**Hand-over after customer visit: floor-standing six-axis arc welding robot with a hollow wrist**

The customer welds long frames in fenced cells. Torch cables hung outside the arm snag on the fixtures. They want a mid-priced robot, complete with torch. We plan 300 a year.

- **Reach and load:** 2,010 mm to the wrist's bend axis; 12 kg at the tool flange, torch included.
- **Speed, at least:** swivel and shoulder 180°/s, elbow 190°/s, forearm roll 350°/s, wrist bend 240°/s, flange twist 1,200°/s.
- **Travel, at least:** swivel ±145°, forearm roll ±170°, wrist bend 100° each way, flange twist ±190°.
- **Repeatability:** ±0.1 mm at the wire.
- **Mass:** under 350 kg, for their floor plates and hoist.
- **Welding:** 300 A, 1.2 mm wire. Their 18 mm torch cable, with a Euro connector, must pass through the wrist.
- **Knocks:** 100 N sideways on the nozzle must stop the robot.
- **Floor plate, existing:** four M16 anchors on a 320 mm square; two 12 mm pins, 170 mm forward and 132 mm to each side.
- **Tool flange, to suit their torches:** 50 mm bore, 62 mm pilot, eight M4 on 56 mm, one 4 mm pin.
- **Surroundings:** spatter, dust and hosing. IP56 up to the shoulder, IP67 from the elbow on.
- **Supply:** the existing cabinet, 230 V drives, 3.5 kW at most.
- **Service:** a fitter must change a wrist motor on site without rethreading cables.

The maker is a machine builder with a small assembly team. At this volume there is no money for permanent moulds or dies.

# The design

## What 12 kg at 2,010 mm asks

I set the shoulder 150 mm ahead of the swivel axis and 505 mm up. The lower arm is 760 mm long. The roll axis lies 200 mm above the elbow, with the wrist centre 1,082 mm along it. Reach is 150 + 760 + √(200² + 1,082²) = 2,010 mm. The flange is 100 mm further out.

The worst static case is the arm stretched level. With estimated link masses (lower arm 50 kg, elbow 24, neck and fork 15, wrist 6):

- Shoulder: 9.81 × (50×0.38 + 24×0.89 + 15×1.58 + 6×1.9 + 12×1.96) ≈ 970 N m.
- Elbow: 9.81 × (24×0.125 + 15×0.82 + 6×1.12 + 12×1.2) ≈ 360 N m.
- Wrist bend: 120 N × 0.1 m = 12 N m from the payload.

## Four choices that shape the arm

| Question | Chosen | Alternative | Why it loses |
|---|---|---|---|
| Holding the arm up | Motor and reducer alone | Spring or gas balancer | 970 N m is already within the drive's 1,170; a balancer adds a moving unit to service |
| Wrist motors | In the fork, beside the torch cable | Behind the elbow, with concentric drive tubes | The roll reducer's 36 mm bore leaves 9 mm a side round an 18 mm cable, for two tubes and their gaps. The motors' 2.5 kg cost the elbow only 2.5 × 9.81 × 0.87 = 21 N m |
| Flange twist | Belt, bevels and spur gears, 20:1 | Hollow strain-wave unit, 50:1 | 1,200°/s would need 10,000 rpm; the motor gives 5,000 |
| Leads past shoulder and elbow | 28.5 mm conduit, partly inside the lower arm | Through hollow joints | The motors sit on those axes and would have to move aside behind more gears |

## Six drives

| Axis | Motor | Ratio | Rated / peak, N m | Speed | Motor rpm |
|---|---|---|---|---|---|
| Swivel | 3 kW | 122.5 | 980 / 2,450 | 203°/s | 4,145 |
| Shoulder | 3 kW | 145 | 1,170 / 3,000 | 203°/s | 4,906 |
| Elbow | 1.5 kW | 126 | 410 / 1,020 | 214°/s | 4,494 |
| Roll | 400 W | 75 | 60 / 180 | 392°/s | 4,900 |
| Bend | 200 W | 100 | 28 / 57 | 276°/s | 4,600 |
| Twist | 200 W | 20 | 11 / 30 | 1,356°/s | 4,520 |

The three large joints use cycloidal reducers, whose angular-contact bearings carry the links. Roll and bend use strain-wave units with crossed-roller bearings. A thin ball bearing carries the wrist's far side.

The swivel's bearing takes 2,450 N m of tilt in work and 4,900 in an emergency stop. The shoulder can produce 3,000, so its ramps must be limited. With the arm over a corner of the foot, one floor anchor then sees about 4,900 / (0.32 × √2) = 10.8 kN.

The shoulder's output is held by twelve M10 class 12.9 screws on 130 mm. At 44 kN each and a friction of 0.15 they hold 12 × 44 × 0.15 × 0.065 = 5.1 kN m.

## Stiff below, light above

The lower arm is a one-sided ductile iron box, about 155 × 66 mm with 10 mm walls. As a plain box at the full 3,000 N m it sees about 21 MPa. The conduit's window and groove then lie near the neutral axis. Sideways, the swivel's 2,450 N m gives about 31 MPa with both at the edge, so their notch stress must be worked out before release. Deflection should govern: aluminium of the same section would bend about 2.4 times as far.

From the elbow on, every kilogram loads two joints, so those castings are aluminium.

## A 50 mm hole through a fast wrist

The twist motor's belt (24:60) drives a bevel pinion on the bend axis. The bevels (15:30) turn a shaft in one ear, and its 17 teeth drive 68 on the hollow flange shaft. A preloaded back-to-back bearing pair carries the flange.

Play matters because the wire sits about 60 mm off the twist axis. An eccentric bearing sleeve sets the spur mesh to 0.02 mm: 0.02 / 34 × 60 = 0.035 mm at the wire. Shims set the bevels to 0.03 mm, which gives another 0.03 mm.

## Pieces at 300 a year

| Pieces | Material | Process | What it asks of the shape |
|---|---|---|---|
| Base, turret, lower arm | Ductile iron | Sand cast, milled | Draft, 3 mm stock on machined faces, openings for cores |
| Elbow housing, neck, fork, wrist body, cable box, elbow cap, conduit guard | A356 | Sand cast, milled | The same |
| Fork, hub and rear covers | 5052 aluminium | Laser cut | Flat |
| Connector plate; base cover, motor plates and bracket | S235; DC01 | Laser cut, bracket bent | One thickness each |
| Gears and geared shafts | 16MnCr5 | Turned, hobbed, hardened; fits ground | Room for the hob |
| Trunnion, sleeves, spacers, nut | C45 | Turned; close fits ground | Lead-ins at the fits |
| Roll flange, roll pulley, bend lid, flange cap, torch mount | 6061 | Turned, drilled | Round |
| Plug holder, battery cover | PA12 | Powder printed | No mould |
| Cable guides; roll sleeve | PTFE; acetal | Sawn tube; turned | Smooth bores |
| Gaskets | NBR | Laser cut | 1 mm sheet |
| Insulating disc | Phenolic laminate | Turned | Plain steps |
| Torch holder, tip holder, nozzle | Brass, copper | Turned | Threads |

Motors, reducers, belts, bevels, bearings, seals, shock sensor and torch neck are bought.

## Leads that twist, a cable that slides

The harness rises through the swivel in a 57 mm bore. Some 600 mm lie free to twist: 165° / 0.6 m = 275° a metre. The wrist leads have a similar length across the neck: 190° / 0.6 m = 317° a metre. Both use cable rated for 360.

The torch cable runs along the roll axis, between the prongs and through the flange. It is 25 mm longer than the straight wrist needs and slides in two PTFE tubes. A swivel lets the flange turn without winding it up. A rubber sleeve in the flange would protect the cable there, but would narrow the 50 mm bore to 46. So the bore is bare: its rear edge has a 1.5 mm round, and the wrist body's edge behind it one of 3 mm.

## Building it and getting back in

1. Bolt the swivel reducer under the turret, lower both onto the base, and fit the sleeve, the harness and its clamps.
2. Fit the swivel motor, then the shoulder reducer and motor, then the lower arm.
3. Build the elbow on the bench, hang it on the arm, then add roll flange and neck.
4. Set both gear meshes on the bench, hang the wrist in the fork, and bolt the fork to the neck.
5. Thread the leads on through the arm, close the covers and fit the torch.

The wrist leads end in sockets under a window in the fork. Each motor has short tails with plugs and sits on a slotted plate, so it comes out with the fork covers off.

## Verdicts

| Target | Verdict |
|---|---|
| Reach 2,010 mm | Met, 2,010 mm |
| 12 kg at the flange | Met with the load centred at the flange; every axis then holds it within its rated torque |
| Speeds | Met, except the shoulder lifting 12 kg at full stretch: 970 N m × 3.14 rad/s / 0.85 = 3.6 kW, above the cabinet's limit. Missed there; the controller must slow it. Before release the customer must accept either this one slower lift or a cabinet that supplies more than 3.5 kW |
| Travel | Met: ±165°, ±190°, 120° and 140°, ±220° |
| ±0.1 mm | To be tested once the swivel's spur pair is cut with less play: at full stretch it gives 0.2 / 80 / 36.75 × 2,470 = 0.17 mm at the wire, and the twist gears 0.065 mm, together more than the 0.2 mm band |
| Under 350 kg | To be weighed; specified at 313 kg |
| 300 A, 18 mm cable | Cable met: narrowest guide 19 mm, Euro socket on the elbow. The neck is rated 350 A, but its supplier must confirm 300 A for long welds |
| 100 N knock | To be tested; the sensor's break contact stops the robot |
| Floor plate, tool flange | Met; the flange's bore is 50 mm clear. Before release the torch cable's life test must be run in the bare bore |
| IP56 / IP67 | To be tested, with spatter on the bare torch cable. Only the far wrist bearing's own seals keep water from the belt room; for IP67 a lip seal must be added there first |
| 3.5 kW | To be tested; the 230 V motors add up to 8.3 kW, so the controller must share it out |
| Wrist motor on site | Met: fork covers off, then four plate screws, the belt and two plugs |
| Middle price, 300 a year | Not costed; parts and assembly hours are still to be priced. No permanent moulds or dies for the made pieces |

Weak spots that stay open:

- A payload centred far ahead of the flange overloads the bend axis: 28 N m / 120 N = 233 mm from that axis, less the wrist's own share. We must ask the customer where his load is centred.
- The twist shaft's bearings see an estimated 1.2 kN at peak against a static rating of 1.46. An emergency stop has yet to be worked out.
- The conduit has only some 10 mm to spare with shoulder and elbow at their longest. Its cut length needs a tolerance within that.
- The torch cable bends tightly with the wrist right down; its life needs a test. If it fails, the 140° of bend must shrink towards the 100° asked.
- Bending the wrist also turns the flange, which the controller must correct.

design.py (build123d, millimetres) builds the pieces and their assembly, and ends with product, the parts list, where each made piece names the folder of its shop programs. Part 1 of 5:

FILE: design.py
"""Six-axis arc welding robot with a hollow wrist: 2010 mm reach, 12 kg payload."""

import functools
import math
from collections import namedtuple

from build123d import *


# ---------------------------------------------------------------- axes
SHOULDER_X, SHOULDER_Z = 150, 505
ARM_LENGTH = 760
ELBOW_RISE = 200
FOREARM_LENGTH = 1082
FLANGE_X = 100
SWIVEL, LEAN, ELBOW, ROLL, BEND = -6.3, -22, 17, 9, 88

# Each link is drawn in its own frame: x forward, y along J2, J3 and J5, z up.
BASE = Location()
TURRET = Rot(0, 0, SWIVEL)
ARM = TURRET * Pos(SHOULDER_X, 0, SHOULDER_Z) * Rot(0, LEAN, 0)
HOUSING = ARM * Pos(0, 0, ARM_LENGTH) * Rot(0, ELBOW, 0)
FOREARM = HOUSING * Pos(0, 0, ELBOW_RISE) * Rot(ROLL, 0, 0)
WRIST = FOREARM * Pos(FOREARM_LENGTH, 0, 0) * Rot(0, BEND, 0)

STOCK = 3  # left on cast faces that are machined
DRAFT = 1.5
LEAD_IN = 0.5
EDGE_BREAK = 0.3  # on the open edges of machined faces; too small to draw


# ---------------------------------------------------------------- planes and patterns that the sizes use
def side(y, x=0, z=0):
    """A plane across y that looks toward -y; its sketch axes are x and z."""
    return Plane((x, y, z), (1, 0, 0), (0, -1, 0))


def far_side(y, x=0, z=0):
    """A plane across y that looks toward +y; its sketch axes are x and -z."""
    return Plane((x, y, z), (1, 0, 0), (0, 1, 0))


def front(x, y=0, z=0):
    """A plane across x that looks forward; its sketch axes are y and z."""
    return Plane((x, y, z), (0, 1, 0), (1, 0, 0))


def rear(x, y=0, z=0):
    """A plane across x that looks back; its sketch axes are y and -z."""
    return Plane((x, y, z), (0, 1, 0), (-1, 0, 0))


def top(z, x=0, y=0):
    return Plane((x, y, z), (1, 0, 0), (0, 0, 1))


def under(z, x=0, y=0):
    """A plane across z that looks down; its sketch axes are x and -y."""
    return Plane((x, y, z), (1, 0, 0), (0, 0, -1))


def polar(radius, angle):
    return radius * math.cos(math.radians(angle)), radius * math.sin(math.radians(angle))


def ring_of(pcd, count, start=0):
    return [polar(pcd / 2, start + 360 * k / count) for k in range(count)]


def corners_of(width, height):
    return [(u * width / 2, v * height / 2) for u, v in ((1, 1), (-1, 1), (-1, -1), (1, -1))]


def oblong(u0, u1, v0, v1, r):
    """The four corner circles of a rounded rectangle."""
    return [(u1 - r, v1 - r, r), (u0 + r, v1 - r, r), (u0 + r, v0 + r, r), (u1 - r, v0 + r, r)]


def grown(circles, by):
    return [(u, v, r + by) for u, v, r in circles]


def mirrored(circles):
    return [(u, -v, r) for u, v, r in reversed(circles)]


def slope(height, angle=DRAFT):
    return abs(height) * math.tan(math.radians(angle))


# Machined features. The plane looks toward the tool; "above" is how high the metal stands over it before the cut.
Facing = namedtuple("Facing", "plane outline above", defaults=[STOCK])  # an open face
Pocket = namedtuple("Pocket", "plane outline above")  # a floor with walls round it
Nose = namedtuple("Nose", "plane r above")  # a round on the end of an upright blade that points along x
Seat = namedtuple("Seat", "plane steps above blind", defaults=[STOCK, False])  # a stepped bore; steps: (diameter, depth), with H7 behind those that fit
Mouth = namedtuple("Mouth", "plane d")  # the lead-in of a bore that is cut from its other end
Spigot = namedtuple("Spigot", "plane d height outer")  # a face with a pilot standing on it
BackFace = namedtuple("BackFace", "plane radius arcs d depth width")  # seats for screw heads behind a flange: a disc cutter runs along each arc
Flats = namedtuple("Flats", "plane width d depth")  # two spanner flats on a collar of diameter d
# kind: drilled, pointed (blind), tapped or reamed; head: (diameter, depth) or countersink; run: how deep a tap's drill goes on as a passage
Holes = namedtuple("Holes", "plane spots d depth kind head above run", defaults=["drilled", None, 0, 0])
H7 = "H7"
PITCH = {3: 0.5, 4: 0.7, 5: 0.8, 6: 1, 8: 1.25, 10: 1.5, 12: 1.75, 14: 2, 36: 1.5}
CLEAR = {3: 3.4, 4: 4.5, 5: 5.5, 6: 6.6, 8: 9, 10: 11, 12: 13.5}


def tapped(plane, spots, m, depth, above=0, run=0):
    return Holes(plane, spots, m, depth, "tapped", None, above, run)


def passing(holes, plane, depth, head=None, above=0):
    """The clearance holes, from another plane, for the screws of those tapped holes."""
    return Holes(plane, seen_from(holes, plane), CLEAR[holes.d], depth, "drilled", head, above)


def radial(radius, angle, z, dip=0):
    """A plane that looks away from the z axis, and down by dip."""
    level, down = polar(1, dip)
    return Plane((*polar(radius, angle), z), (*polar(1, angle + 90), 0), (*polar(level, angle), -down))


def splayed(face, way, reach, angle):
    """That face, tipped by angle about its line at u = way * reach; u runs out toward that line, and the normal leans in."""
    (along, across), out = polar(1, angle), face.x_dir * way
    u = out * along + face.z_dir * across
    return Plane(face.origin + (out - u) * reach, u, face.z_dir * along - out * across)


def zero_mark(at, outward):
    """A drilled spot; with its joint at zero it stands beside its fellow on the next link."""
    return Holes(Plane(at, z_dir=outward), [(0, 0)], 3, 1.5, "pointed", above=2)


def seen_from(holes, plane):
    spots = [plane.to_local_coords(holes.plane.from_local_coords(s)) for s in holes.spots]
    return [(p.X, p.Y) for p in spots]


# ---------------------------------------------------------------- bought drives, sized after catalogue units
Servo = namedtuple("Servo", "width flange pilot pilot_h pcd shaft shaft_l key stator brake encoder encoder_d rotor_d")
SERVO_3000 = Servo(130, 14, 110, 6, 145, 22, 55, 6, 118, 34, 26, 96, 68)  # J1 and J2
SERVO_1500 = SERVO_3000._replace(brake=44)  # J3
SERVO_400 = Servo(60, 8, 50, 3, 70, 14, 21, 0, 72, 26, 20, 46, 30)  # J4, ordered with a short shaft and a tapped flange
SERVO_200 = SERVO_400._replace(shaft=11, shaft_l=16, stator=57)  # J5 and J6
SHAFT_COLLAR, MOTOR_PAD_D, TERMINAL_COVER = 10, 179, (60, 12)
TIE_BOLTS = (114, 12, 9, 7)  # through the large motors' brakes: their circle, the rib round each, and the head's diameter and height
POWER_BOOT, ENCODER_BOOT = (8, 14, 16), (7, 10, 14)  # where the wrist motors' leads leave, toward the tail: height, width, length
KEYS, KEY_L = {11: (4, 2.5, 1.8), 14: (5, 3, 2.3), 22: (6, 3.5, 2.8)}, 10  # DIN 6885 by shaft: width, depth in the shaft, depth in the hub

# z = 0 on the case's mounting face, +z toward the output face
Cycloidal = namedtuple("Cycloidal", "d flange spigot spigot_l nose output output_z bore case_pcd case_n case_m out_pcd out_n out_m ratio")
J1_REDUCER = Cycloidal(250, 25, 199, 15, 45, 176, 55, 71, 233, 14, 10, 142, 9, 12, 36.75)  # its bearing takes 2450 N m of tilt in work, to which J2's ramps are set, and 4900 in an emergency stop
J2_REDUCER = Cycloidal(221, 20, 186, 34, 28, 160, 37, 37, 204, 12, 10, 130, 12, 10, 145)
J3_REDUCER = Cycloidal(159, 16, 133, 32, 22, 118, 30, 37, 146, 12, 6, 90, 8, 8, 126)
J4_RATIO, J5_RATIO = 50, 100
J1_INPUT_D, INPUT_GEAR_END = 108, 84
PILOT_PLAY, RUNNING, SLIP, TIGHT = 0.15, 0.1, 0.04, 0.02  # on the diameter; TIGHT is also the grip of an N7 housing on a large bearing
DRIVEN = 0.04  # the grip of an R7 hole on an m6 stop pin
PRESS, LIGHT_PRESS = 0.01, 0.009  # the grip of an m5 shaft or M7 housing on a small one, and of an m5 shaft up to 10 mm
SLIDING = 0.01  # the play of an outer ring that floats in its H7 seat

Pulley = namedtuple("Pulley", "pitch teeth bore")  # HTD 3M and 5M, for belts 9 wide
J4_SMALL, J4_LARGE = Pulley(5, 24, 14), Pulley(5, 36, 37)
WRIST_SMALL, J6_LARGE = Pulley(3, 24, 11), Pulley(3, 60, 8)  # the large one's bore is a hexagon
PULLEY_W, BELT_W = 11.5, 9
HTD = {3: (0.38, 0.95, 1.2, 1.2), 5: (0.57, 1.6, 2.2, 1.7)}  # pitch line over the tips, groove radius, groove depth, the belt's back

J1_MODULE, J1_TEETH, BACKLASH = 2, (24, 80), 0.1
J6_MODULE, J6_TEETH, BEVEL_TEETH = 1, (17, 68), (15, 30)
J6_BACKLASH = 0.01  # of each spur gear, as the eccentric sleeve sets them: 2 minutes of arc at the flange, 0.035 mm at the wire's tip
BEVEL_BACKLASH, SHIM_T = 0.03, 0.5  # the lapped bevel pair is set to this play by a shim behind each gear, chosen in steps of 0.02; 0.03 mm at the wire's tip

PLATE_T, COVER_T, TAIL_T, BOARD_T, BOARD_R, POST_H = 3.04, 4.76, 6.35, 1.6, 2, 5
GASKET_T, GASKET_SET, RUBBER_GRIP = 1, 0.8, 0.4  # a gasket as cut and as squeezed; a grommet's or lip seal's oversize

# ---------------------------------------------------------------- base
FOOT, FOOT_T, FOOT_R = 382, 24, 24
BASE_TOP, BASE_TOP_D = 182, 364
BASE_WAIST, BASE_WAIST_R = 372, 112  # the rounded square from which the cone rises
TAIL_X, TAIL_W, TAIL_TOP, TAIL_SLOPE = -336, 262, 160, 20
FRONT_NOTCH = [(215, 215, 5), (112, 215, 5), (142, 143, 24), (215, 131, 12)]  # room round the anchors
REAR_NOTCH = [(-215, 215, 5), (-215, 152, 12), (-150, 152, 14), (-122, 215, 5)]
FACET = [(55, 195), (135, 151), (135, 215)]  # the flat beside each front anchor, which runs out upward in the cone
BUTTRESS = {FOOT_T - 4: [(50, 184), (64, 189), (130, 166), (130, 136), (50, 165)], 76: [(74, 175), (88, 179), (129, 162), (129, 132), (74, 155)],
            132: [(106, 153), (114, 153), (128, 144), (128, 128), (106, 140)]}  # a bevelled rib slants up across it
FOOT_RELIEF = (180, 3)  # under three edges, so that the foot stands on its corners: width and depth
BASE_ROOM_D, BASE_FLOOR = 296, (112, 140)
J1_Z = 191
CARRIER_Z = J1_Z - J1_REDUCER.output_z
SLEEVE_D, SLEEVE_BORE, SLEEVE_FLANGE, SLEEVE_TOP = 65, 57.15, (94, 5), 272
SLEEVE_RING_Z, SLEEVE_GROOVE = 124, (SLEEVE_D - 3.2, 2.65)  # for a 2 mm O-ring
# The harness twists with J1 between two clamps, one in the base and one on the turret's deck: some 600 mm with a loop, 280 degrees a metre
HARNESS = {"J1 power": (-3, 16, 11), "J2 power": (11, 11, 11), "signals": (-15, 8, 7), "turret earth": (19, 0, 4),
           "J3 lead": (-11, -6, 9), "J4 lead": (-1, 1, 6), "J5 lead": (0, -11, 6), "J6 lead": (9, -5, 6)}  # x, y and diameter in the deck clamp
BASE_CLAMP, BASE_CLAMP_AT = (16, 76, 60), (-112, -10)
BUFFER_X, BUFFER_D, BUFFER_H = -212, 50, 24  # the lug under the skirt meets it 3 degrees past J1's range
STOP_PIN, STOP_SOCKET, STOP_BOSS = (30, 65), 42, (62, 54)  # the buffer's pin, and the depth of its socket in a boss under the tail's roof
ZERO_PIN_AT, ZERO_PIN = polar(209, 160), 6  # at J1's zero a pin drops through the skirt into the base
TAIL_FACE = Plane((TAIL_X + slope(TAIL_TOP / 2, TAIL_SLOPE), 0, TAIL_TOP / 2), (0, 1, 0), (-polar(1, TAIL_SLOPE)[0], 0, polar(1, TAIL_SLOPE)[1]))
TAIL_WINDOW, TAIL_PLATE = oblong(-98, 98, -34, 34, 12), oblong(-114, 114, -55, 55, 8)
Inlet = namedtuple("Inlet", "at size holes cut pins")  # a bulkhead housing on the connector plate
POWER_INLET = Inlet(Pos(32, 0), (140, 43, 29), (130, 32), (112, 36), (12, 4))  # Han 24B
SIGNAL_INLET = Inlet(Pos(-70, 0) * Rot(0, 0, 90), (93, 43, 29), (83, 32), (66, 36), (7, 6))  # Han 10B
INLET_DEPTH = 14

ANCHORS = Holes(under(0), corners_of(320, 320), 18, FOOT_T + 1, head=19)  # M16 anchors
FOOT_PINS = Holes(under(0), [(170, 132), (170, -132)], 12, FOOT_T + 1, "reamed", 12.6)
FOOT_MOUTHS = [Holes(top(FOOT_T), holes.spots, holes.d, 1, head=holes.head) for holes in (ANCHORS, FOOT_PINS)]  # their upper edges are broken too
SLEEVE_TAPS = tapped(under(BASE_FLOOR[0]), ring_of(82, 4, 45), 5, 10)
TAIL_TAPS = tapped(TAIL_FACE, [*corners_of(208, 90), (0, 45), (0, -45)], 5, 10)
STOP_BORE = Holes(top(TAIL_TOP - 2, BUFFER_X), [(0, 0)], STOP_PIN[0] - DRIVEN, STOP_SOCKET, "bored")
BASE_CLAMP_TAPS = tapped(under(BASE_FLOOR[0], *BASE_CLAMP_AT), [(0, way * (BASE_CLAMP[1] / 2 - 7)) for way in (1, -1)], 6, 12)
BASE_EARTH_TAP = tapped(under(BASE_FLOOR[0], -112, 52), [(0, 0)], 5, 8)  # the casting's own stud, on a bare spot face
# Fresh grease enters J1 at the base's wall, rises through the carrier into the reducer, and drives the old out at the deck
J1_PORT, J1_PORT_D, J1_PORT_Z, J1_PORT_RING = (78, 100), 6, 124, (8, 2)  # its radius and angle
J1_INLET = tapped(radial(BASE_TOP_D / 2, J1_PORT[1], J1_PORT_Z), [(0, 0)], 14, 16, 8, BASE_TOP_D / 2 - J1_PORT[0] + J1_PORT_D)
WELL_DRAINS = [Holes(radial(BASE_TOP_D / 2, a, BASE_FLOOR[1] - 5, 8), [(0, 0)], 12, 48, "pointed", above=16) for a in (70, 125)]  # water runs out from round the reducer
# A steel cover on a gasket closes the foot from below. It lies in a rebate, its screws clear of the floor
REBATE_R, REBATE_HALF, REBATE_DEPTH, BASE_COVER_X, BASE_COVER_RIM, BASE_COVER_PLAY = 165, 117, 7, -332, 13, 1
BASE_COVER_TAPS = tapped(under(REBATE_DEPTH), [*[polar(157.5, 33 * k) for k in range(-4, 5)], *[(x, way * 110) for x in (-178, -250, -323.5) for way in (1, -1)],
                                               (-323.5, 37), (-323.5, -37)], 4, 9)
CARRIER_SEAT = Seat(top(BASE_FLOOR[1]), [(J1_REDUCER.output, BASE_FLOOR[1] - CARRIER_Z, H7), (SLEEVE_D, BASE_FLOOR[1] - BASE_FLOOR[0] + 1, H7)], above=0)
CARRIER_HOLES = Holes(under(BASE_FLOOR[0]), ring_of(J1_REDUCER.out_pcd, J1_REDUCER.out_n), CLEAR[J1_REDUCER.out_m], BASE_FLOOR[1] - BASE_FLOOR[0] + 1)
BASE_CUTS = {
    "foot": [Facing(under(0), oblong(TAIL_X - 8, FOOT / 2 + 2, -FOOT / 2 - 2, FOOT / 2 + 2, 10))],
    "anchors": [ANCHORS],
    "inside": [Seat(CARRIER_HOLES.plane, [(170, 0)]), Mouth(CARRIER_HOLES.plane, SLEEVE_D), SLEEVE_TAPS, CARRIER_HOLES, FOOT_PINS,
               Pocket(BASE_CLAMP_TAPS.plane, oblong(-12, 12, -BASE_CLAMP[1] / 2 - 4, BASE_CLAMP[1] / 2 + 4, 9), STOCK), BASE_CLAMP_TAPS,
               Seat(BASE_EARTH_TAP.plane, [(26, 0)]), BASE_EARTH_TAP, Seat(under(0), [(2 * REBATE_R, REBATE_DEPTH)], 0),
               Pocket(BASE_COVER_TAPS.plane, oblong(TAIL_X - 12, -100, -REBATE_HALF, REBATE_HALF, 9), REBATE_DEPTH), BASE_COVER_TAPS,
               *[Pocket(under(FOOT_RELIEF[1]).rotated((0, 0, a)), oblong(128, FOOT / 2 + 10, -FOOT_RELIEF[0] / 2, FOOT_RELIEF[0] / 2, 9), FOOT_RELIEF[1]) for a in (-90, 0, 90)]],
    "top": [CARRIER_SEAT, Seat(STOP_BORE.plane, [(BUFFER_D + 2, 0)], 2), STOP_BORE, Mouth(STOP_BORE.plane, STOP_BORE.d),
            Holes(top(CARRIER_Z), [polar(J1_REDUCER.out_pcd / 2, 180)], 8, 10, "reamed"), Holes(top(TAIL_TOP), [ZERO_PIN_AT], ZERO_PIN, 10, "reamed"),
            Holes(top(CARRIER_Z), [polar(*J1_PORT)], J1_PORT_D, CARRIER_Z - J1_PORT_Z, "pointed")],
    "tail": [Facing(TAIL_FACE, oblong(-TAIL_W / 2 - 2, TAIL_W / 2 + 2, -92, 92, 5)), TAIL_TAPS],
    "jig": [*FOOT_MOUTHS, J1_INLET, *WELL_DRAINS],
}

# ---------------------------------------------------------------- turret
SKIRT_D, SKIRT_Z, SKIRT_TOP = 440, 188, 204
STEP_D, STEP_TOP = 396, 212
TAP_PAD = (13, 4)  # on the step, under the cable box: it roofs two of the reducer's tapped holes; radius round each, and height
DECK_Z = 280
TRUNK = [(200, 0, 0, 187), (290, 4, 3, 184), (370, 46, 18, 178), (470, 113, 22, 164)]  # z, centre x, centre y, radius
HOOD_D, HOOD_Y, HOOD_SLOPE = 270, 27, 25  # the barrel round J2 is cut on a slant, HOOD_Y beside the middle at the axis
TURRET_FACE, J2_MOTOR_Y = -78, -20
UPRIGHT_Y = (-75, -52)
UPRIGHT = [(-140, 275, 8), (120, 275, 8), (SHOULDER_X, SHOULDER_Z, 128), (-52, 420, 14)]
EYE_AT, EYE_R = (SHOULDER_X + 14, 648), 13  # the front one of the three lifting points
LUG_W, LUG_Z = 36, 167
BOX_FACE, BOX_Y, BOX_WALL, BOX_BOSS = -104, -202, 5, 13
BOX = [(-142, 238, 10), (94, 233, 10), (124, 262, -8), (134, 296, 10), (136, 312, 10), (48, 338, 10), (2, 322, -8), (-142, 297, 10)]
BOX_MOUTH = Plane((104, -166, 332), (0, 1, 0), (polar(1, 73.5)[0], 0, polar(1, 73.5)[1]))  # where the conduit leaves
CONDUIT_D, GLAND_D, GLAND_L, GLAND_COLLAR = 28.5, 36, 14, (39, 2)  # corrugated conduit NW 23 in M36 x 1.5 glands
BATTERY_FACE, BATTERY_X, BATTERY_Z, BATTERY_BOX = 150, 82, 293, (66, 86, 26)
BATTERY_BOARD, BATTERY_HOLES, CELL_X, CELL_HOLDER_HOLES = (56, 66), (48, 58), 9, (6, 23.24, 2.64)  # Keystone 2460 holder for an AA cell
J1_MOTOR_ANGLE, J1_CENTRES = 145, J1_MODULE * sum(J1_TEETH) / 2
GEAR_ROOM_D, GEAR_ROOM_TOP, CENTRE_GEAR_Z, CENTRE_GEAR_W = 176, 256, 226, 20
J1_SEAL = (SLEEVE_D, 80, 8)
DECK_CLAMP, DECK_BORE = (76, 4, 9), SLEEVE_D + 3  # the clamp's flange, its thickness and the length of its plug
# The drum is a shell of 15 to 20 mm with ribs between its cored rooms: a section (radius, z, corner radius), and from and to which angle it runs
WIDE_ROOM = [(135, 187), (168, 187), (168, 263, 8), (103, 263, 8), (103, 220, 8), (135, 220, 6)]
STEPPED_ROOM = [(135, 187), (168, 187), (168, 220, 8), (133, 238, 8), (133, 263, 8), (103, 263, 8), (103, 220, 8), (135, 214, 6)]
NARROW_ROOM = [(147, 187), (168, 187), (168, 252, 8), (147, 252, 8)]
DRUM_ROOMS = [(WIDE_ROOM, -30, 6), (WIDE_ROOM, 12, 48), (STEPPED_ROOM, 54, 92), (WIDE_ROOM, 98, 114), (NARROW_ROOM, 120, 172), (WIDE_ROOM, 178, 210)]
HARNESS_WAY = Holes(side(BOX_FACE), [(46, 308)], 40, UPRIGHT_Y[1] - BOX_FACE + 4, "square")  # into the cable box
BUSH_LEADS = {"J3 lead": (-9, 4, 9), "J4 lead": (0, 10, 6), "J5 lead": (-4, -8, 6), "J6 lead": (2, 0, 6), "arm signals": (9, -7, 7)}  # in its membrane
SHOULDER = side(TURRET_FACE, SHOULDER_X, SHOULDER_Z)
J1_MOUNT = Plane((*polar(J1_CENTRES, J1_MOTOR_ANGLE), DECK_Z), (*polar(1, J1_MOTOR_ANGLE), 0), (0, 0, 1))
J2_MOUNT = far_side(J2_MOTOR_Y, SHOULDER_X, SHOULDER_Z)
BATTERY_PAD = far_side(BATTERY_FACE, BATTERY_X, BATTERY_Z)

J1_CASE_TAPS = tapped(under(J1_Z), ring_of(J1_REDUCER.case_pcd, J1_REDUCER.case_n), J1_REDUCER.case_m, 17)
J2_CASE_TAPS = tapped(SHOULDER, ring_of(J2_REDUCER.case_pcd, J2_REDUCER.case_n), J2_REDUCER.case_m, 17)
J1_MOTOR_TAPS = tapped(J1_MOUNT, ring_of(SERVO_3000.pcd, 4, 45), 8, 13)
J2_MOTOR_TAPS = tapped(J2_MOUNT, ring_of(SERVO_3000.pcd, 4, 45), 8, 13)
DECK_PLUGS = tapped(top(DECK_Z + STOCK), [polar(72, 208), polar(72, 70)], 10, DECK_Z + STOCK - GEAR_ROOM_TOP + 1)  # the old grease leaves here
DECK_EARTH_TAP = tapped(top(DECK_Z + STOCK), [(74, 0)], 5, 8)
DECK_CLAMP_TAPS = tapped(top(DECK_Z + STOCK), ring_of(94, 2, 40), 5, 10)
# Under the shoulder a hardened pin with a polyurethane sleeve stands on the upright: the lower arm's front flank meets it 3 degrees past J2's forward end
SHOULDER_PIN, SHOULDER_PIN_SOCKET, SHOULDER_PIN_BOSS = (25, 55), 32, (42, 38)  # the boss is cast behind the upright
SHOULDER_PIN_BORE = Holes(side(UPRIGHT_Y[0], 128, 354), [(0, 0)], SHOULDER_PIN[0] - DRIVEN, SHOULDER_PIN_SOCKET, "bored")
J2_DRAIN = tapped(J2_MOUNT, [(0, 76)], 10, 21)
# The folded robot hangs in a three-leg sling from two DIN 580 eye bolts in these holes and a shackle in the eye on the hood.
LIFTING_TAPS = tapped(top(DECK_Z + STOCK), [polar(160, 186), polar(151, 104)], 10, 22)
TURRET_MARK = zero_mark((SHOULDER_X + HOOD_D / 2, TURRET_FACE + 6, SHOULDER_Z), (1, 0, 0))  # J2
BOX_TAPS = tapped(far_side(BOX_FACE), [(-140, -295), (-40, -304), (12, -310), (128, -305)], 6, 14)
BATTERY_TAPS = tapped(BATTERY_PAD, [(0, BATTERY_BOX[1] / 2 - 5), (0, 5 - BATTERY_BOX[1] / 2)], 4, 9)
BATTERY_POST_TAPS = tapped(BATTERY_PAD, corners_of(*BATTERY_HOLES), 3, 7)
J1_SEAT = Seat(under(SKIRT_Z), [(J1_REDUCER.d + 6, J1_Z - SKIRT_Z), (J1_REDUCER.spigot, J1_Z - SKIRT_Z + J1_REDUCER.spigot_l + 3, H7), (GEAR_ROOM_D + 6, 24)], above=0)
J1_SEAL_SEAT = Seat(under(GEAR_ROOM_TOP), [(J1_SEAL[1], J1_SEAL[2] + 2, H7), (DECK_BORE, DECK_Z + STOCK - GEAR_ROOM_TOP + 1, H7)], above=0)  # the harness clamp's O-ring seals in the second
J1_PAD = oblong(-SERVO_3000.width / 2 - 1, 96, -SERVO_3000.width / 2 - 1, SERVO_3000.width / 2 + 1, 9)  # it runs out at the deck's edge, and so drains
J2_SEAT = Seat(SHOULDER, [(J2_REDUCER.spigot, J2_REDUCER.spigot_l + 4, H7), (SERVO_3000.pilot, J2_MOTOR_Y - TURRET_FACE + 1, H7)])
TURRET_CUTS = {
    "jig": [LIFTING_TAPS, DECK_PLUGS, DECK_EARTH_TAP, DECK_CLAMP_TAPS],
    "mark": [TURRET_MARK],
    "skirt": [J1_SEAT, J1_SEAL_SEAT, J1_CASE_TAPS, Holes(under(SKIRT_Z), [(ZERO_PIN_AT[0], -ZERO_PIN_AT[1])], ZERO_PIN, SKIRT_TOP - SKIRT_Z + 1, "reamed")],
    "deck": [Pocket(J1_MOUNT, J1_PAD, STOCK), Seat(J1_MOUNT, [(SERVO_3000.pilot, 8, H7)], 0), J1_MOTOR_TAPS],
    "arm side": [Facing(SHOULDER, oblong(-136, 136, -136, 136, 135), STOCK - 1), J2_SEAT, J2_CASE_TAPS, Pocket(side(BOX_FACE), oblong(-156, 150, 220, 352, 9), STOCK - 1),
                 passing(BOX_TAPS, side(BOX_FACE), UPRIGHT_Y[1] - BOX_FACE + STOCK + 1), HARNESS_WAY, SHOULDER_PIN_BORE, Mouth(SHOULDER_PIN_BORE.plane, SHOULDER_PIN_BORE.d),
                 Holes(side(UPRIGHT_Y[0]), [EYE_AT], 12, 15, head=12.6), Holes(side(UPRIGHT_Y[0]), [(-40, 416)], 12, 24, head=12.6)],
    "motor side": [Seat(J2_MOUNT, [(MOTOR_PAD_D, 0)]), Mouth(J2_MOUNT, SERVO_3000.pilot), J2_MOTOR_TAPS, J2_DRAIN,
                   Pocket(BATTERY_PAD, oblong(-39, 39, -49, 49, 9), STOCK), BATTERY_TAPS, BATTERY_POST_TAPS],
}
BOX_CUTS = {
    "rim": [Facing(BOX_TAPS.plane, mirrored(grown(BOX, 3))), BOX_TAPS],
    "mouth": [Seat(BOX_MOUTH, [(GLAND_COLLAR[0] + 3, 0)], 2), tapped(BOX_MOUTH, [(0, 0)], GLAND_D, BOX_BOSS + 1)],
}

# ---------------------------------------------------------------- lower arm
ARM_PARTING, ARM_WALL = -114, 10
# z, rear x, front x, outer y, inner y, outer and inner edge radius
ARM_ROWS = [(0, -120, 120, -142, -77, 16, 3), (20, -119, 118, -142, -77, 16, 3), (60, -114, 105, -143, -77, 16, 3), (110, -107, 80, -148, -77, 17, 5),
            (160, -102, 65, -153, -81, 18, 14), (230, -100, 57, -155, -88, 18, 22), (330, -100, 55, -155, -89, 18, 22), (430, -101, 55, -154, -88, 18, 22),
            (520, -105, 54, -149, -87, 18, 22), (600, -107, 53, -142, -80, 17, 22), (660, -105, 57, -136, -65, 16, 18), (710, -100, 80, -132, -50, 15, 4),
            (745, -96, 94, -131, -49, 15, 3), (ARM_LENGTH, -95, 95, -131, -49, 15, 3)]
ARM_ROOM_ROWS = [(128, -94, 62, -139, -90), (170, -91, 53, -143, -93), (230, -90, 47, -145, -98), (400, -90, 45, -144, -99), (460, -92, 45, -131, -97),
                 (560, -96, 43, -125, -93), (620, -96, 43, -119, -86), (660, -94, 46, -114, -77)]  # z, x from and to, y from and to
ARM_FACES = (-80, -52)  # the hubs' rims
ARM_WEBS = (-128, -96)  # under the heads of the output screws
HUB_COVER_Y, HUB_COVER_D = (-139, -117), (176, 134)
ARCH = [(-12, 146, 48), (-50, 112, 10), (26, 112, 10)]  # where the conduit dives into the arm
TEARDROP, TEARDROP_Y = [(0, 0, 97), (14, 120, 24), (-38, 120, 24)], -141  # a shallow dish round the shoulder's cover, which runs up into the arch
GROOVE_X = -24
ARM_WINDOW = oblong(GROOVE_X - 22, GROOVE_X + 22, 292, 440, 20)  # and where it comes out, under its cover
GROOVE_ROWS = [(425, 28, -140), (520, 30, -137), (600, 32, -131), (660, 38, -124), (720, 50, -120)]  # z, half width, floor y
CORE_VENT = (GROOVE_X + 4, 616, 26)  # behind the conduit
ARM_SLOT = oblong(-62, 12, 248, 256, 3.9)
GUARD_Z, GUARD_Y, GUARD_RIM, GUARD_WALL, GUARD_GRIP = (290, 434), -197, -149, 4.5, 32
GUARD = [(-98, -135, 5), (-92, -189, 8), (-4, -187, 10), (47, -166, 10), (53, -135, 5)]
J2_OUT_Y, HOUSING_FACE = TURRET_FACE - J2_REDUCER.output_z, -50
J3_OUT_Y = HOUSING_FACE - J3_REDUCER.output_z
# A cast peg and a hardened pin, each with a polyurethane sleeve, stand on the arm's inner side. From 1 to 5 degrees past the range, the peg meets the edge of the turret's upright,
# and the pin the lugs on the elbow's hub. J2's forward stop stands on the turret.
STOP_PEGS, PEG_D, PEG_BUFFER = [far_side(-58, -13, 180), far_side(-31, -4, ARM_LENGTH - 114)], 25, (40, 18)  # their ends
ELBOW_PIN_L, ELBOW_PIN_SOCKET, ELBOW_PIN_BOSS = 45, 24, 42
ELBOW_PIN_BORE = Holes(STOP_PEGS[1].offset(ELBOW_PIN_SOCKET - ELBOW_PIN_L), [(0, 0)], PEG_D - DRIVEN, ELBOW_PIN_SOCKET, "bored")
ARM_MARKS = [zero_mark((ARM_ROWS[0][2] - 1, ARM_FACES[0] - 6, 0), (1, 0, 0)), zero_mark((ARM_ROWS[-1][1] + 1, ARM_FACES[1] - 6, ARM_LENGTH), (-1, 0, 0))]  # J2 and J3
HOSE_TAPS = tapped(far_side(-88), [(GROOVE_X + way * 20, -z) for z in (280, 470) for way in (1, -1)], 6, 12, above=2)  # for the clamps of the feeder's hoses

HUB_TAPS = [tapped(side(y, 0, z), ring_of(d - 11, 3, 90), 3, 7) for y, z, d in zip(HUB_COVER_Y, (0, ARM_LENGTH), HUB_COVER_D)]
GUARD_TAPS = tapped(side(-153), [(GROOVE_X - 31, 360), (GROOVE_X + 31, 360)], 5, ARM_WALL)
J2_CUP = Seat(far_side(ARM_FACES[0]), [(J2_REDUCER.d + 6, 31), (J2_REDUCER.output, ARM_FACES[0] - J2_OUT_Y, H7)], blind=True)
J3_CUP = Seat(far_side(ARM_FACES[1], 0, ARM_LENGTH), [(J3_REDUCER.d + 6, 23), (J3_REDUCER.output, ARM_FACES[1] - J3_OUT_Y, H7)], STOCK + 2, blind=True)
HUB_SEATS = [Seat(taps.plane, [(d + 1, 0)], above) for taps, d, above in zip(HUB_TAPS, HUB_COVER_D, (9, 16))]
DISH_D, SPOT_FACE = (154, 113), 2  # cast under the hub covers
HUB_PLUGS = [tapped(side(y - SPOT_FACE, 0, z), [(0, 0)], 10, out - y + SPOT_FACE + 1) for y, z, out in zip(ARM_WEBS, (0, ARM_LENGTH), (J2_OUT_Y, J3_OUT_Y))]
HUB_SPOT_FACES = [Holes(side(y, 0, z), ring_of(r.out_pcd, r.out_n), 1.5 * r.out_m + 3, 0, above=SPOT_FACE + 2)
                  for r, y, z in zip((J2_REDUCER, J3_REDUCER), ARM_WEBS, (0, ARM_LENGTH))]
OUTPUT_PIN = 8
HUB_FLOORS = [(r, far_side(y, 0, z), y - web + SPOT_FACE + 1) for r, y, z, web in zip((J2_REDUCER, J3_REDUCER), (J2_OUT_Y, J3_OUT_Y), (0, ARM_LENGTH), ARM_WEBS)]
HUB_HOLES = [Holes(floor, ring_of(r.out_pcd, r.out_n), CLEAR[r.out_m], web) for r, floor, web in HUB_FLOORS]
HUB_PINS = [Holes(floor, [(-r.out_pcd / 2 + 16, 0)], OUTPUT_PIN, web, "reamed") for r, floor, web in HUB_FLOORS]
DRAINS = Holes(far_side(-78), [(ARCH[0][0] - 30, -152), (ARCH[0][0] + 30, -152), (CORE_VENT[0], 4 - CORE_VENT[1])], 8.5, 24, above=10)
HUB_RIMS = [Seat(plane, [(d, 0)], STOCK + 2) for plane, d in ((J2_CUP.plane, 276), (J3_CUP.plane, 198), (far_side(ARM_FACES[1], -86, ARM_LENGTH - 45), 64))]
ARM_CUTS = {
    "drains": [DRAINS],
    "jig": [*ARM_MARKS, HOSE_TAPS],
    "inside": [*HUB_RIMS, Seat(ELBOW_PIN_BORE.plane, [(ELBOW_PIN_BOSS + 4, 0)], STOCK + 2), J2_CUP, J3_CUP, *HUB_HOLES, *HUB_PINS, ELBOW_PIN_BORE],
    "outside": [*HUB_SEATS, *HUB_SPOT_FACES, *HUB_TAPS, *HUB_PLUGS, Holes(GUARD_TAPS.plane, GUARD_TAPS.spots, 14, 0, above=3), GUARD_TAPS],
}
GUARD_CUTS = {
    "rim": [Facing(far_side(GUARD_RIM), oblong(-106, 62, -GUARD_Z[1] - 3, 3 - GUARD_Z[0], 5)),
            Holes(far_side(GUARD_TAPS.plane.origin.Y), [(x, -z) for x, z in GUARD_TAPS.spots], 15, 0, above=STOCK)],
    "outside": [passing(GUARD_TAPS, side(GUARD_Y), GUARD_TAPS.plane.origin.Y - GUARD_Y + 1, (9.5, GUARD_TAPS.plane.origin.Y - GUARD_Y - GUARD_GRIP), 1),
                tapped(side(GUARD_Y), [(GROOVE_X + way * 19, GUARD_Z[1] - 8) for way in (1, -1)], 4, GUARD_WALL + 1)],  # for a clip on the feeder's hose
}

# ---------------------------------------------------------------- elbow
HOUSING_BACK, HOUSING_WALL, HOUSING_HUB_D = 20, 7, 170
STRUT = [(0, 0, 81), (236, 168, 26), (130, 150, 20), (46, 130, -30)]
STRUT_Y = (-46, 54)
GEARBOX = [(240, 254, 24), (113, 254, 24), (113, 147, 24), (218, 170, 46)]
GEARBOX_Y = (-76, 70)
GEARBOX_ROOM = [(226, 254, 17), (116, 254, 17), (116, 148, 17), (208, 167, 35)]
STRUT_ROOM = [(102, 40, 12), (226, 168, 16), (130, 150, 12), (62, 82, 10)]
COLLAR_D, COLLAR_X = 152, 285
STOP_LUGS = [(-4, 22, 112), (88, 110, 122)]  # J3's stops at the hub's rim: from and to which angle, and how far out
FEEDER_BOSS_D, FEEDER_Y = 18, 82
J4_X, J4_FLANGE_D, J4_FLANGE_T, J4_BODY_D, J4_OUT_D, J4_OUT_X, J4_BORE = 258, 142, 17, 100, 115, 297, 36  # size 32 hollow strain-wave unit
J4_PULLEY_X, J4_HUB_X, J4_HUB_D = 225.5, 238, 50
J4_MOTOR_X, J4_CENTRES = 219, 107  # for a 365-5M belt
BRACKET_HALF, BRACKET_FOOT, BRACKET_END, BRACKET_R = 50, 16, 252, 3
BRACKET_TOE_R = 8  # on the feet's outer corners, which lie close to the cap's cast wall
SIDE_WINDOW = [(231, 227, 8), (205, 227, 8), (124, 218, 12), (124, 156, 12), (190, 156, 10), (231, 173, 8)]
REAR_X, REAR_COVER, REAR_OPENING = 92, oblong(-52, 46, -48, 48, 10), 76
INLET_D, INLET_L, INLET_FLANGE = 32, 16, 46  # the torch cable's feed-through
CAP = [(228, 240, 34), (126, 240, 34), (126, 160, 34), (222, 168, 40)]
CAP_Y, CAP_EDGE, CAP_WALL, CAP_GRIP = -148, 20, 4.5, 54
SNOUT = Plane((84, -124, 108), (-0.76, 0, 0.62), (-0.62, -0.2, -0.76))
SNOUT_ROWS = [(-72, 44, 30), (-40, 36, 29), (-14, 27, 26), (0, 26, 26)]  # along its axis, half width, half depth
HUB_BOARD, HUB_BOARD_AT, HUB_BOARD_HOLES = (78, 26), (174, 250), 70
J4_AXIS = front(0, 0, ELBOW_RISE)
J3_MOUNT = far_side(HOUSING_BACK)
HORNS = ((-77, -1), (13.5, 1))  # the motor's recess leaves two horns on the strut, whose ends are rounded: their angle round J3, and which way they point
HORN_R, HORN_T, HORN_TAPER = 2, 3, 30  # the nose; the horn's thickness there, and the angle between its flanks
HORN_NOSES = [Nose(Plane(J3_MOUNT.location * Pos(polar((MOTOR_PAD_D + HORN_T) / 2, a)) * Rot(0, 0, a + way * (90 + HORN_TAPER / 2))), HORN_R, STRUT_Y[1] - HOUSING_BACK) for a, way in HORNS]

J3_CASE_TAPS = tapped(side(HOUSING_FACE), ring_of(J3_REDUCER.case_pcd, J3_REDUCER.case_n), J3_REDUCER.case_m, 16)
J3_MOTOR_TAPS = tapped(J3_MOUNT, ring_of(SERVO_1500.pcd, 4, 45), 8, 13)
J4_CASE_TAPS = tapped(J4_AXIS.offset(J4_X), ring_of(132, 12), 5, 10)
CAP_TAPS = tapped(side(GEARBOX_Y[0]), [(252, 217), (252, 183), (102, 240), (165, 137)], 5, 12)
BRACKET_TAPS = tapped(side(GEARBOX_Y[0]), [(BRACKET_END - 5, ELBOW_RISE + s * (BRACKET_HALF - BRACKET_FOOT / 2)) for s in (1, -1)], 5, 10)
HUB_POST_TAPS = tapped(side(GEARBOX_Y[0], *HUB_BOARD_AT), [(HUB_BOARD_HOLES / 2, 0), (-HUB_BOARD_HOLES / 2, 0)], 3, HOUSING_WALL + 2)
REAR_TAPS = tapped(rear(REAR_X, 0, ELBOW_RISE), [(u - 3, v) for u, v in corners_of(80, 78)], 4, 10)
J3_DRAIN = tapped(rear(-HOUSING_HUB_D / 2 - 1.5), [(0, 0)], 10, 33)
GAUGE_TAP = tapped(top(276, 231, -62), [(0, 0)], 8, 10)  # a gauge for the J4 belt goes in here; a screw closes it
J3_GROMMETS = [Holes(far_side(GEARBOX_Y[1], 135, z), [(0, 0)], d, HOUSING_WALL + 2, "square") for z, d in ((165, 30), (198, 16))]  # the motor's plugs pass them
FEEDER_TAPS = tapped(far_side(FEEDER_Y, 195, 205), corners_of(50, 60), 6, 12)  # for the wire feeder's bracket
HOUSING_MARKS = [zero_mark((-HOUSING_HUB_D / 2, HOUSING_FACE + 6, 0), (-1, 0, 0)), zero_mark((COLLAR_X - 5, 0, ELBOW_RISE + COLLAR_D / 2 - 0.5), (0, 0, 1))]  # J3 and J4
J3_LEADS, SENSOR_LEAD_D = (9, 4), 3  # power and encoder; the shock sensor's
SIGNAL_WAY = Holes(side(GEARBOX_Y[0]), [(122, 251)], 22, HOUSING_WALL + 3)
SIGNAL_LEADS = {"J3 encoder": (-4, 4, 4), "J5 encoder": (4, 3, 4), "J6 encoder": (-4, -4, 4), "shock sensor": (4, -4, SENSOR_LEAD_D)}  # in the grommet that grips them there
J3_SEAT = Seat(side(HOUSING_FACE), [(J3_REDUCER.spigot, J3_REDUCER.spigot_l + 4, H7), (SERVO_1500.pilot, HOUSING_BACK - HOUSING_FACE + 1, H7)])
J4_SEAT = Seat(J4_AXIS.offset(COLLAR_X), [(J4_FLANGE_D, COLLAR_X - J4_X, H7), (J4_BODY_D + 4, COLLAR_X - J4_X + 20)])
HOUSING_CUTS = {
    "arm side": [Seat(side(HOUSING_FACE), [(HOUSING_HUB_D + 10, 0)]), J3_SEAT, J3_CASE_TAPS, Facing(side(GEARBOX_Y[0]), grown(GEARBOX, 2)),
                 CAP_TAPS, BRACKET_TAPS, HUB_POST_TAPS, SIGNAL_WAY],
    "motor side": [Seat(J3_MOUNT, [(MOTOR_PAD_D, 0)], above=STRUT_Y[1] - HOUSING_BACK), *HORN_NOSES, Mouth(J3_MOUNT, SERVO_1500.pilot), J3_MOTOR_TAPS, *J3_GROMMETS,
                   Holes(FEEDER_TAPS.plane, FEEDER_TAPS.spots, FEEDER_BOSS_D + 4, 0, above=STOCK), FEEDER_TAPS],
    "front": [Facing(J4_SEAT.plane, oblong(-80, 80, -80, 80, 79), STOCK + 1), J4_SEAT, J4_CASE_TAPS],
    "rear": [Pocket(REAR_TAPS.plane, grown(REAR_COVER, 1), 4), REAR_TAPS],
    "top": [Holes(GAUGE_TAP.plane, GAUGE_TAP.spots, 14, 0, above=2), GAUGE_TAP],
    "jig": [J3_DRAIN, *HOUSING_MARKS],
}
CAP_PARTING, CAP_RIM = side(GEARBOX_Y[0] + STOCK - GASKET_SET), far_side(GEARBOX_Y[0] - GASKET_SET)
CAP_INSIDE, CAP_EYES = grown(CAP, -CAP_WALL), [(u, v, -6) for u, v in CAP_TAPS.spots]
CAP_WINDOW = [*CAP_INSIDE[:2], (102.5, 253, 3), CAP_EYES[2], (99.5, 227, 3), CAP_INSIDE[2], (152, 134, 3), CAP_EYES[3],
              (178, 134.5, 3), CAP_INSIDE[3], (254.5, 171, 3), CAP_EYES[1], CAP_EYES[0],
              (254.5, 230, 3)]  # the gasket's inner edge, with an eye at each screw
CAP_CUTS = {
    "rim": [Facing(CAP_RIM, mirrored(grown(CAP, 3))), passing(CAP_TAPS, CAP_RIM, CAP_GRIP + 1)],
    "outside": [Holes(side(CAP_Y), CAP_TAPS.spots, 9.5, GEARBOX_Y[0] - CAP_Y - CAP_GRIP, "square")],
    "snout": [Seat(SNOUT, [(62, 0)], 2), tapped(SNOUT, [(0, 0)], GLAND_D, GLAND_L + 1)],
}

# ---------------------------------------------------------------- forearm
NECK_X, NECK_FLANGE, NECK_FLANGE_T, NECK_WALL, NECK_FLAT = (308, 700), 142, 14, 6, 30
# x, half width, top, bottom, half width of the bottom
NECK_ROWS = [(315, 52, 68, -67, 20), (360, 52, 68, -66, 20), (400, 52, 68, -57, 24), (450, 52, 68, -46, 28), (560, 52, 68, -43, 30), (650, 52, 68, -44, 30),
             (675, 52, 68, -50, 27), (693, 52, 68, -60, 22)]
NECK_PILOT, NECK_PILOT_H, NECK_BORE, NECK_PIN = 80, 4, 66, 6
NECK_ANGLES, NECK_PCD, NECK_SPLAY = (-25, 0, 25), 128, 6  # three screws on each side of a flange lean outward, so that a straight driver passes the neck and its other flange
ROLL_FLANGE_X = 287  # its rear face, 2 clear of the collar
J4_SLEEVE_D, J4_SLEEVE_BORE, J4_SLEEVE_X, J4_SLEEVE_COLLAR = 35, 32, 218, (54, 3)
NECK_SPOTS, NECK_PIN_SPOT = [polar(NECK_PCD / 2, a) for a in NECK_ANGLES], [polar(NECK_PCD / 2, 90)]
NECK_ENDS = (Plane((NECK_X[0], 0, 0), (0, -1, 0), (-1, 0, 0)), front(NECK_X[1]))
NECK_ROW_PLANES = [splayed(end, way, NECK_PCD / 2, NECK_SPLAY) for end in NECK_ENDS for way in (1, -1)]
# The pilot alone centres each flange: the dowel clocks it in a radial slot, 1 longer than wide
NECK_SLOT, NECK_SLOT_DEPTH = [(*polar(NECK_PCD / 2 + t, 90), NECK_PIN / 2) for t in (-0.5, 0.5)], 8
NECK_CUTS = {name: [Spigot(end, NECK_PILOT - SLIP, NECK_PILOT_H, NECK_FLANGE + 6), Pocket(end.offset(-NECK_SLOT_DEPTH), NECK_SLOT, NECK_SLOT_DEPTH)] for name, end in zip(("rear", "front"), NECK_ENDS)}
NECK_ROW_CUTS = [[Holes(row, NECK_SPOTS, CLEAR[6], NECK_FLANGE_T + STOCK + 1, above=2), BackFace(row, NECK_PCD / 2 + 19, [NECK_ANGLES[::2]], 50, NECK_FLANGE_T, 6)] for row in NECK_ROW_PLANES]
NECK_TAPS = [tapped(Plane(row.origin, row.x_dir, -row.z_dir), NECK_SPOTS, 6, 13, above=2) for row in NECK_ROW_PLANES]  # two rows in the roll flange, two in the fork
J4_OUT_TAPS = tapped(front(J4_OUT_X), ring_of(100, 8, 22.5), 5, 8)
J4_SLEEVE_TAPS = tapped(front(NECK_X[0] - NECK_PILOT_H - 0.5), ring_of(44, 3, 90), 3, 7)
ROLL_MARK = zero_mark((ROLL_FLANGE_X + 5, 0, NECK_FLANGE / 2), (0, 0, 1))  # J4
ROLL_FLANGE_CUTS = [passing(J4_OUT_TAPS, front(NECK_X[0]), NECK_X[0] - J4_OUT_X + 1, (9.525, 5.5)),
                    J4_SLEEVE_TAPS, Holes(front(NECK_X[0]), NECK_PIN_SPOT, NECK_PIN, 8, "reamed")]

PRONG_R, FORK_WALL, FORK_RIM, COVER_EDGE = 57, 6, 12, 1
FORK = [(756, -5, 18), (915, -320, -301), (FOREARM_LENGTH, 0, PRONG_R), (890, -120, 200), (762, 56, 24)]
FORK_Y = (-80, 89)
FORK_FLOOR = (-68, 75)  # of the belt rooms
FORK_GAP, FORK_GAP_X, FORK_BOSS_Y = (-63, 65), 948, -52
FORK_ROOM_Y = (-55, 64)
BELLY_ROWS = [(712, 58, -58), (750, 57, -55), (790, 56, -51), (860, 56, -47), (956, 50, -37)]  # x, half width, bottom
BELLY_ROOM_ROWS = [(728, 54, -60), (744, 54, -57), (776, 48, -44), (860, 48, -39), (941, 43, -32)]
FORK_COLLAR = [(NECK_FLANGE + 2, 752, 8), (96, 782)]  # it falls away to the belly over a crease
TORCH_WAY = (-12, 32)  # z and diameter of the torch cable's way out of the fork
# The way opens into a funnel in the fork's front wall, where the cable starts its climb over the wrist when that is bent right down
TORCH_FUNNEL = [(910, TORCH_WAY[0], 41), (FORK_GAP_X + 3, TORCH_WAY[0] + 6, 54)]  # x, z and diameter, at its floor and at its mouth
FUNNEL_X, FUNNEL_BED = TORCH_FUNNEL[0][0], -24  # its floor, and the height to which it is bedded in the belly
TORCH_D = 18
# The torch cable slides and turns in two PTFE tubes, which keep it off the wrist's leads in the J4 sleeve and off the motors in the fork
INLET_X = REAR_X - GASKET_SET - PLATE_T + INLET_L  # the torch socket's inner face
J4_GUIDE, J4_GUIDE_X, GUIDE_BOOT = (21, 19), (INLET_X, INLET_X + 230), (38, 7, 14)  # the boot's diameter, and its grip on the torch socket and on the tube
FORK_GUIDE, FORK_GUIDE_X = (22, 20), (690, FUNNEL_X + 1)
SENSOR_LEAD = (*polar(13.5, 120), SENSOR_LEAD_D)  # where the shock sensor's two cores leave the torch cable, at the socket
# In the fork's mouth, whence it is drawn forward: the wrist's leads twist with J4 between it and the elbow's grommet and gland, over some 600 mm
LEAD_CLAMP, FORK_THROAT = (70, 8), [(NECK_BORE - 2, 713), (108, 746)]
FORK_LEADS = {"J6 power": (26, -9, 5), "J5 power": (27, 3, 5), "J5 encoder": (23, 14, 4), "J6 encoder": (15, 22, 4)}
# Each of them ends in a keyed socket, in a holder under a window in the far belt room, and takes its motor's plug there
WRIST_PLUGS = {"power": (10, 9), "encoder": (8, 7)}  # along y and z
PLUG_X, PLUG_Y, PLUG_Z, PLUG_PITCH = 796, 56, 12, 12
SOCKET_L, SOCKET_COLLAR, PLUG_L, PLUG_WALL = 18, 6, 12, 1.1
HAND_WINDOW, PLUG_HOLDER = (762, 820, 4, 56), (10, 4, 3)  # from and to in x and z; the holder's width, its bridge's thickness and the wall round a socket
WRIST_MOTOR_X, WRIST_MOTOR_Z, WRIST_MOTOR_Y = (806, 875), 31, (-64, 73)  # for belts 627-3M and 546-3M
MOTOR_PLATE, MOTOR_PLATE_HOLES, MOTOR_WINDOW, LEAD_NOTCH = (96, 66), (80, 50), (66, 63), (12, 24)  # the power lead's boot passes the notch
J5_PULLEY_Y, J6_PULLEY_Y = -68.5, 77
J5_Y, J5_FLANGE_D, J5_FLANGE_T, J5_BODY_D, J5_OUT_Y, J5_CUP_D, J5_CUP_Y = -60, 86, 4, 70, -33, 50, -39  # size 20 flat strain-wave unit
J5_LID_T, J5_BEARING, J5_BEARING_Y = 4, (12, 24, 6), -58
J5_CIRCLIP, J5_GROOVE, J5_LID_HUB = (1.2, 2.6, 4.4), (25.2, 1.3), (32, 9)  # DIN 472 24 x 1.2 (thickness, back, lugs) holds that bearing against the wave generator's thrust
PILOT_BEARING, PILOT_BEARING_Y = (8, 16, 5), -33.5  # in the output's hub: the wave generator runs between two bearings, which take the belt's pull
WAVE_WASHER, WAVE_GAP = (12, 15.8, 0.2), 1  # 1.5 high when free: it pushes that bearing's floating outer ring with 20 N, and takes up 0.3 either way
FAR_BEARING, FAR_BEARING_Y = (50, 65, 7), 67
COVER_SPOTS = [(748, -12), (750, 68), (826, -17), (826, 74), (905, -13), (905, 73), (980, -20), (980, 64), (1050, -42), (1050, 55), (1131, 14), (1112, -41)]
COVER_TAPS = [tapped(side(FORK_Y[0]), COVER_SPOTS, 4, 8), tapped(far_side(FORK_Y[1]), [(u, -v) for u, v in COVER_SPOTS], 4, 8)]
MOTOR_SEATS = (side(WRIST_MOTOR_Y[0], WRIST_MOTOR_X[0], WRIST_MOTOR_Z), far_side(WRIST_MOTOR_Y[1], WRIST_MOTOR_X[1], WRIST_MOTOR_Z))
PLATE_TAPS = [tapped(seat, corners_of(*MOTOR_PLATE_HOLES), 4, 10) for seat in MOTOR_SEATS]
J5_CASE_TAPS = tapped(side(J5_Y, FOREARM_LENGTH), ring_of(78, 6, 24), 4, FORK_BOSS_Y - J5_Y + 1)
FORK_FLANGE = Plane((NECK_X[1], 0, 0), (0, -1, 0), (-1, 0, 0))
HOLDER_TAPS = tapped(far_side(FORK_FLOOR[1]), [(PLUG_X - SOCKET_COLLAR - PLUG_HOLDER[0] / 2, -z) for z in (HAND_WINDOW[2] - 6, HAND_WINDOW[3] + 6)], 4, FORK_FLOOR[1] - FORK_ROOM_Y[1] + 1)
PLATE_SEAT = oblong(-MOTOR_PLATE[0] / 2 - 3, MOTOR_PLATE[0] / 2 + 3, -MOTOR_PLATE[1] / 2 - 0.5, MOTOR_PLATE[1] / 2 + 0.5, 9)
J5_SEAT = Seat(J5_CASE_TAPS.plane, [(J5_FLANGE_D + 2, 0), (J5_BODY_D, FORK_BOSS_Y - J5_Y + 1, H7)], J5_Y - FORK_FLOOR[0])
FAR_SEAT = Seat(far_side(FORK_FLOOR[1], FOREARM_LENGTH), [(FAR_BEARING[1] + SLIDING, FORK_FLOOR[1] - FAR_BEARING_Y + 0.5, H7),
                                                          (FAR_BEARING[1] - 4, FORK_FLOOR[1] - FORK_GAP[1] + 1)], 0)  # the bearing floats in it
BLANKING_TAP = tapped(top(74, 938, -72), [(0, 0)], 8, 14)  # a gauge for the J5 belt goes in here; a screw closes it
FORK_CUTS = {
    "top": [Holes(BLANKING_TAP.plane, BLANKING_TAP.spots, 14, 0, above=3), BLANKING_TAP],
    "near side": [Facing(COVER_TAPS[0].plane, grown(FORK, 3), 2), Pocket(MOTOR_SEATS[0], PLATE_SEAT, WRIST_MOTOR_Y[0] - FORK_FLOOR[0]), J5_SEAT, J5_CASE_TAPS, PLATE_TAPS[0], COVER_TAPS[0]],
    "far side": [Facing(COVER_TAPS[1].plane, mirrored(grown(FORK, 3)), 2), Pocket(MOTOR_SEATS[1], PLATE_SEAT, FORK_FLOOR[1] - WRIST_MOTOR_Y[1]), FAR_SEAT, PLATE_TAPS[1], COVER_TAPS[1],
                 HOLDER_TAPS],
    "rear": [Facing(FORK_FLANGE, oblong(-75, 75, -75, 75, 74), STOCK + 1), Seat(FORK_FLANGE, [(NECK_PILOT, NECK_PILOT_H + 1, H7), (LEAD_CLAMP[0], 20)], 0),
             Holes(FORK_FLANGE, NECK_PIN_SPOT, NECK_PIN, 8, "reamed")],
    "jig": [*NECK_TAPS[2:], zero_mark((FOREARM_LENGTH, FORK_GAP[1] + 5, PRONG_R + 1), (0, 0, 1))],  # the mark is J5's
}

# ---------------------------------------------------------------- wrist
EAR_R, EAR_Y = 52, (-50, -22, 22, 63)
WRIST_W, WRIST_R, WRIST_X, BRIDGE = 120, 32, (58, 94), (118, 43)  # the bridge blends the housing into its ears
FLANGE_BORE, FLANGE_PILOT, FLANGE_PCD = 50, 62, 56  # hollow tool flange: 8 x M4 and a 4 H7 pin
# The flange runs in a matched angular-contact pair, back to back. A nut draws the inner rings together to their ground preload, and the cap clamps the outer rings; its gasket gives.
FLANGE_BEARING, FLANGE_BEARING_X, FLANGE_GEAR_X, FLANGE_TUBE = (65, 85, 10), 64, 53.5, (55, 48)
FLANGE_CAP_D, FLANGE_CAP_X, FLANGE_SEAL, NUT_THREAD = 108, 88, (70, 80, 5), (64, 1)  # the seal runs on the nut
FLANGE_GASKET_D = (FLANGE_BEARING[1] + 0.5, 90)  # a narrow ring inside the cap's screws, which leaves most of their force to the bearings; they are tightened to 1.5 N m
NUT_X = (FLANGE_BEARING_X + 2 * FLANGE_BEARING[2], WRIST_X[1] + 0.5)
TUBE_SEAL, TUBE_SEAL_X, CABLE_ROUNDS = (FLANGE_TUBE[0], 63, 5), 47.5, (1.5, 3)  # the lip seal behind the flange gear runs on the hardened, ground tube; the rounds that spare the torch cable, on the rear edges of the flange's bore and the wrist body's
J6_SHAFT_Y = J6_MODULE * sum(J6_TEETH) / 2
SHAFT_BEARING, SHAFT_BEARING_X, J6_PINION_X, BEVEL_ROOM_D, END_CAP_X = (12, 24, 6), (22, 39.5), (53, 62.5), 35, -46  # 1.2 kN at peak torque, against a static rating of 1.46
SHAFT_END, SHAFT_SHOULDER = (10, 2), 14  # the bevel wheel's seat and where it begins; what bears on the inner rings
# The J6 shaft and its bearings are built into an eccentric sleeve, which slides into the wrist against the wheel's shim and out again by a thread in the shaft's end.
# Two set screws on its flat rock it until the spur mesh has its play, 0.006 mm a degree, and then lock it against each other.
CARTRIDGE_D, ECCENTRIC, CARTRIDGE_BORE, CARTRIDGE_FLAT, LOCK_SPREAD = 29, 0.5, 20, (12, 9.6), 11  # the flat's distance from the sleeve's axis, and its width
CARTRIDGE_X = (SHAFT_BEARING_X[0], SHAFT_BEARING_X[1] + SHAFT_BEARING[2])
# The bevel pinion's bearings stand 15 apart, the outer one inside the pulley: 1.0 and 0.65 kN at peak torque, against static ratings of 1.96 and 1.27.
# The trunnion is a slip fit in the wrist, so both shims are tried on the bench, before the wrist is hung in the fork.
TRUNNION_Y, TRUNNION_LIP, TRUNNION_NOSE = 58.5, (54, 2), 28
INPUT_BEARING, PULLEY_BEARING, INPUT_BEARING_Y = (10, 26, 8), (10, 22, 6), (59.5, 75.5)
TRUNNION_FACE, NOSE_Y = FAR_BEARING_Y + FAR_BEARING[2] + TRUNNION_LIP[1], INPUT_BEARING_Y[1] + PULLEY_BEARING[2]
RING_SHOULDER, HEXAGON_L, J6_HUB_Y = 13, 4, 89  # what bears on a 10 mm inner ring; the pinion's end in the pulley, and the pulley's outer face
PINION_SHIM, WHEEL_SHIM = (10.1, 14, SHIM_T), (20, 28, SHIM_T)
J5_OUT_TAPS = tapped(side(J5_OUT_Y), ring_of(36, 10), 5, EAR_Y[1] - J5_OUT_Y + 2)  # through the ear, for 2 d of thread
TRUNNION_TAPS = tapped(far_side(TRUNNION_Y), [polar(20, a) for a in (75, 105, 255, 285)], 4, 8)
FLANGE_CAP_TAPS = tapped(front(FLANGE_CAP_X - GASKET_SET), ring_of(97, 6, 30), 4, 9)
J6_SEAT = Seat(front(WRIST_X[1]), [(FLANGE_CAP_D + 1, WRIST_X[1] - FLANGE_CAP_X + GASKET_SET), (FLANGE_BEARING[1] - TIGHT, WRIST_X[1] - FLANGE_BEARING_X, H7),
                                   (76, WRIST_X[1] - TUBE_SEAL_X - TUBE_SEAL[2]), (TUBE_SEAL[1], WRIST_X[1] - TUBE_SEAL_X, H7), (FLANGE_BORE + 2, WRIST_X[1] - BRIDGE[1] + 2)])
SPACER_L = SHAFT_BEARING_X[1] - SHAFT_BEARING_X[0] - SHAFT_BEARING[2]
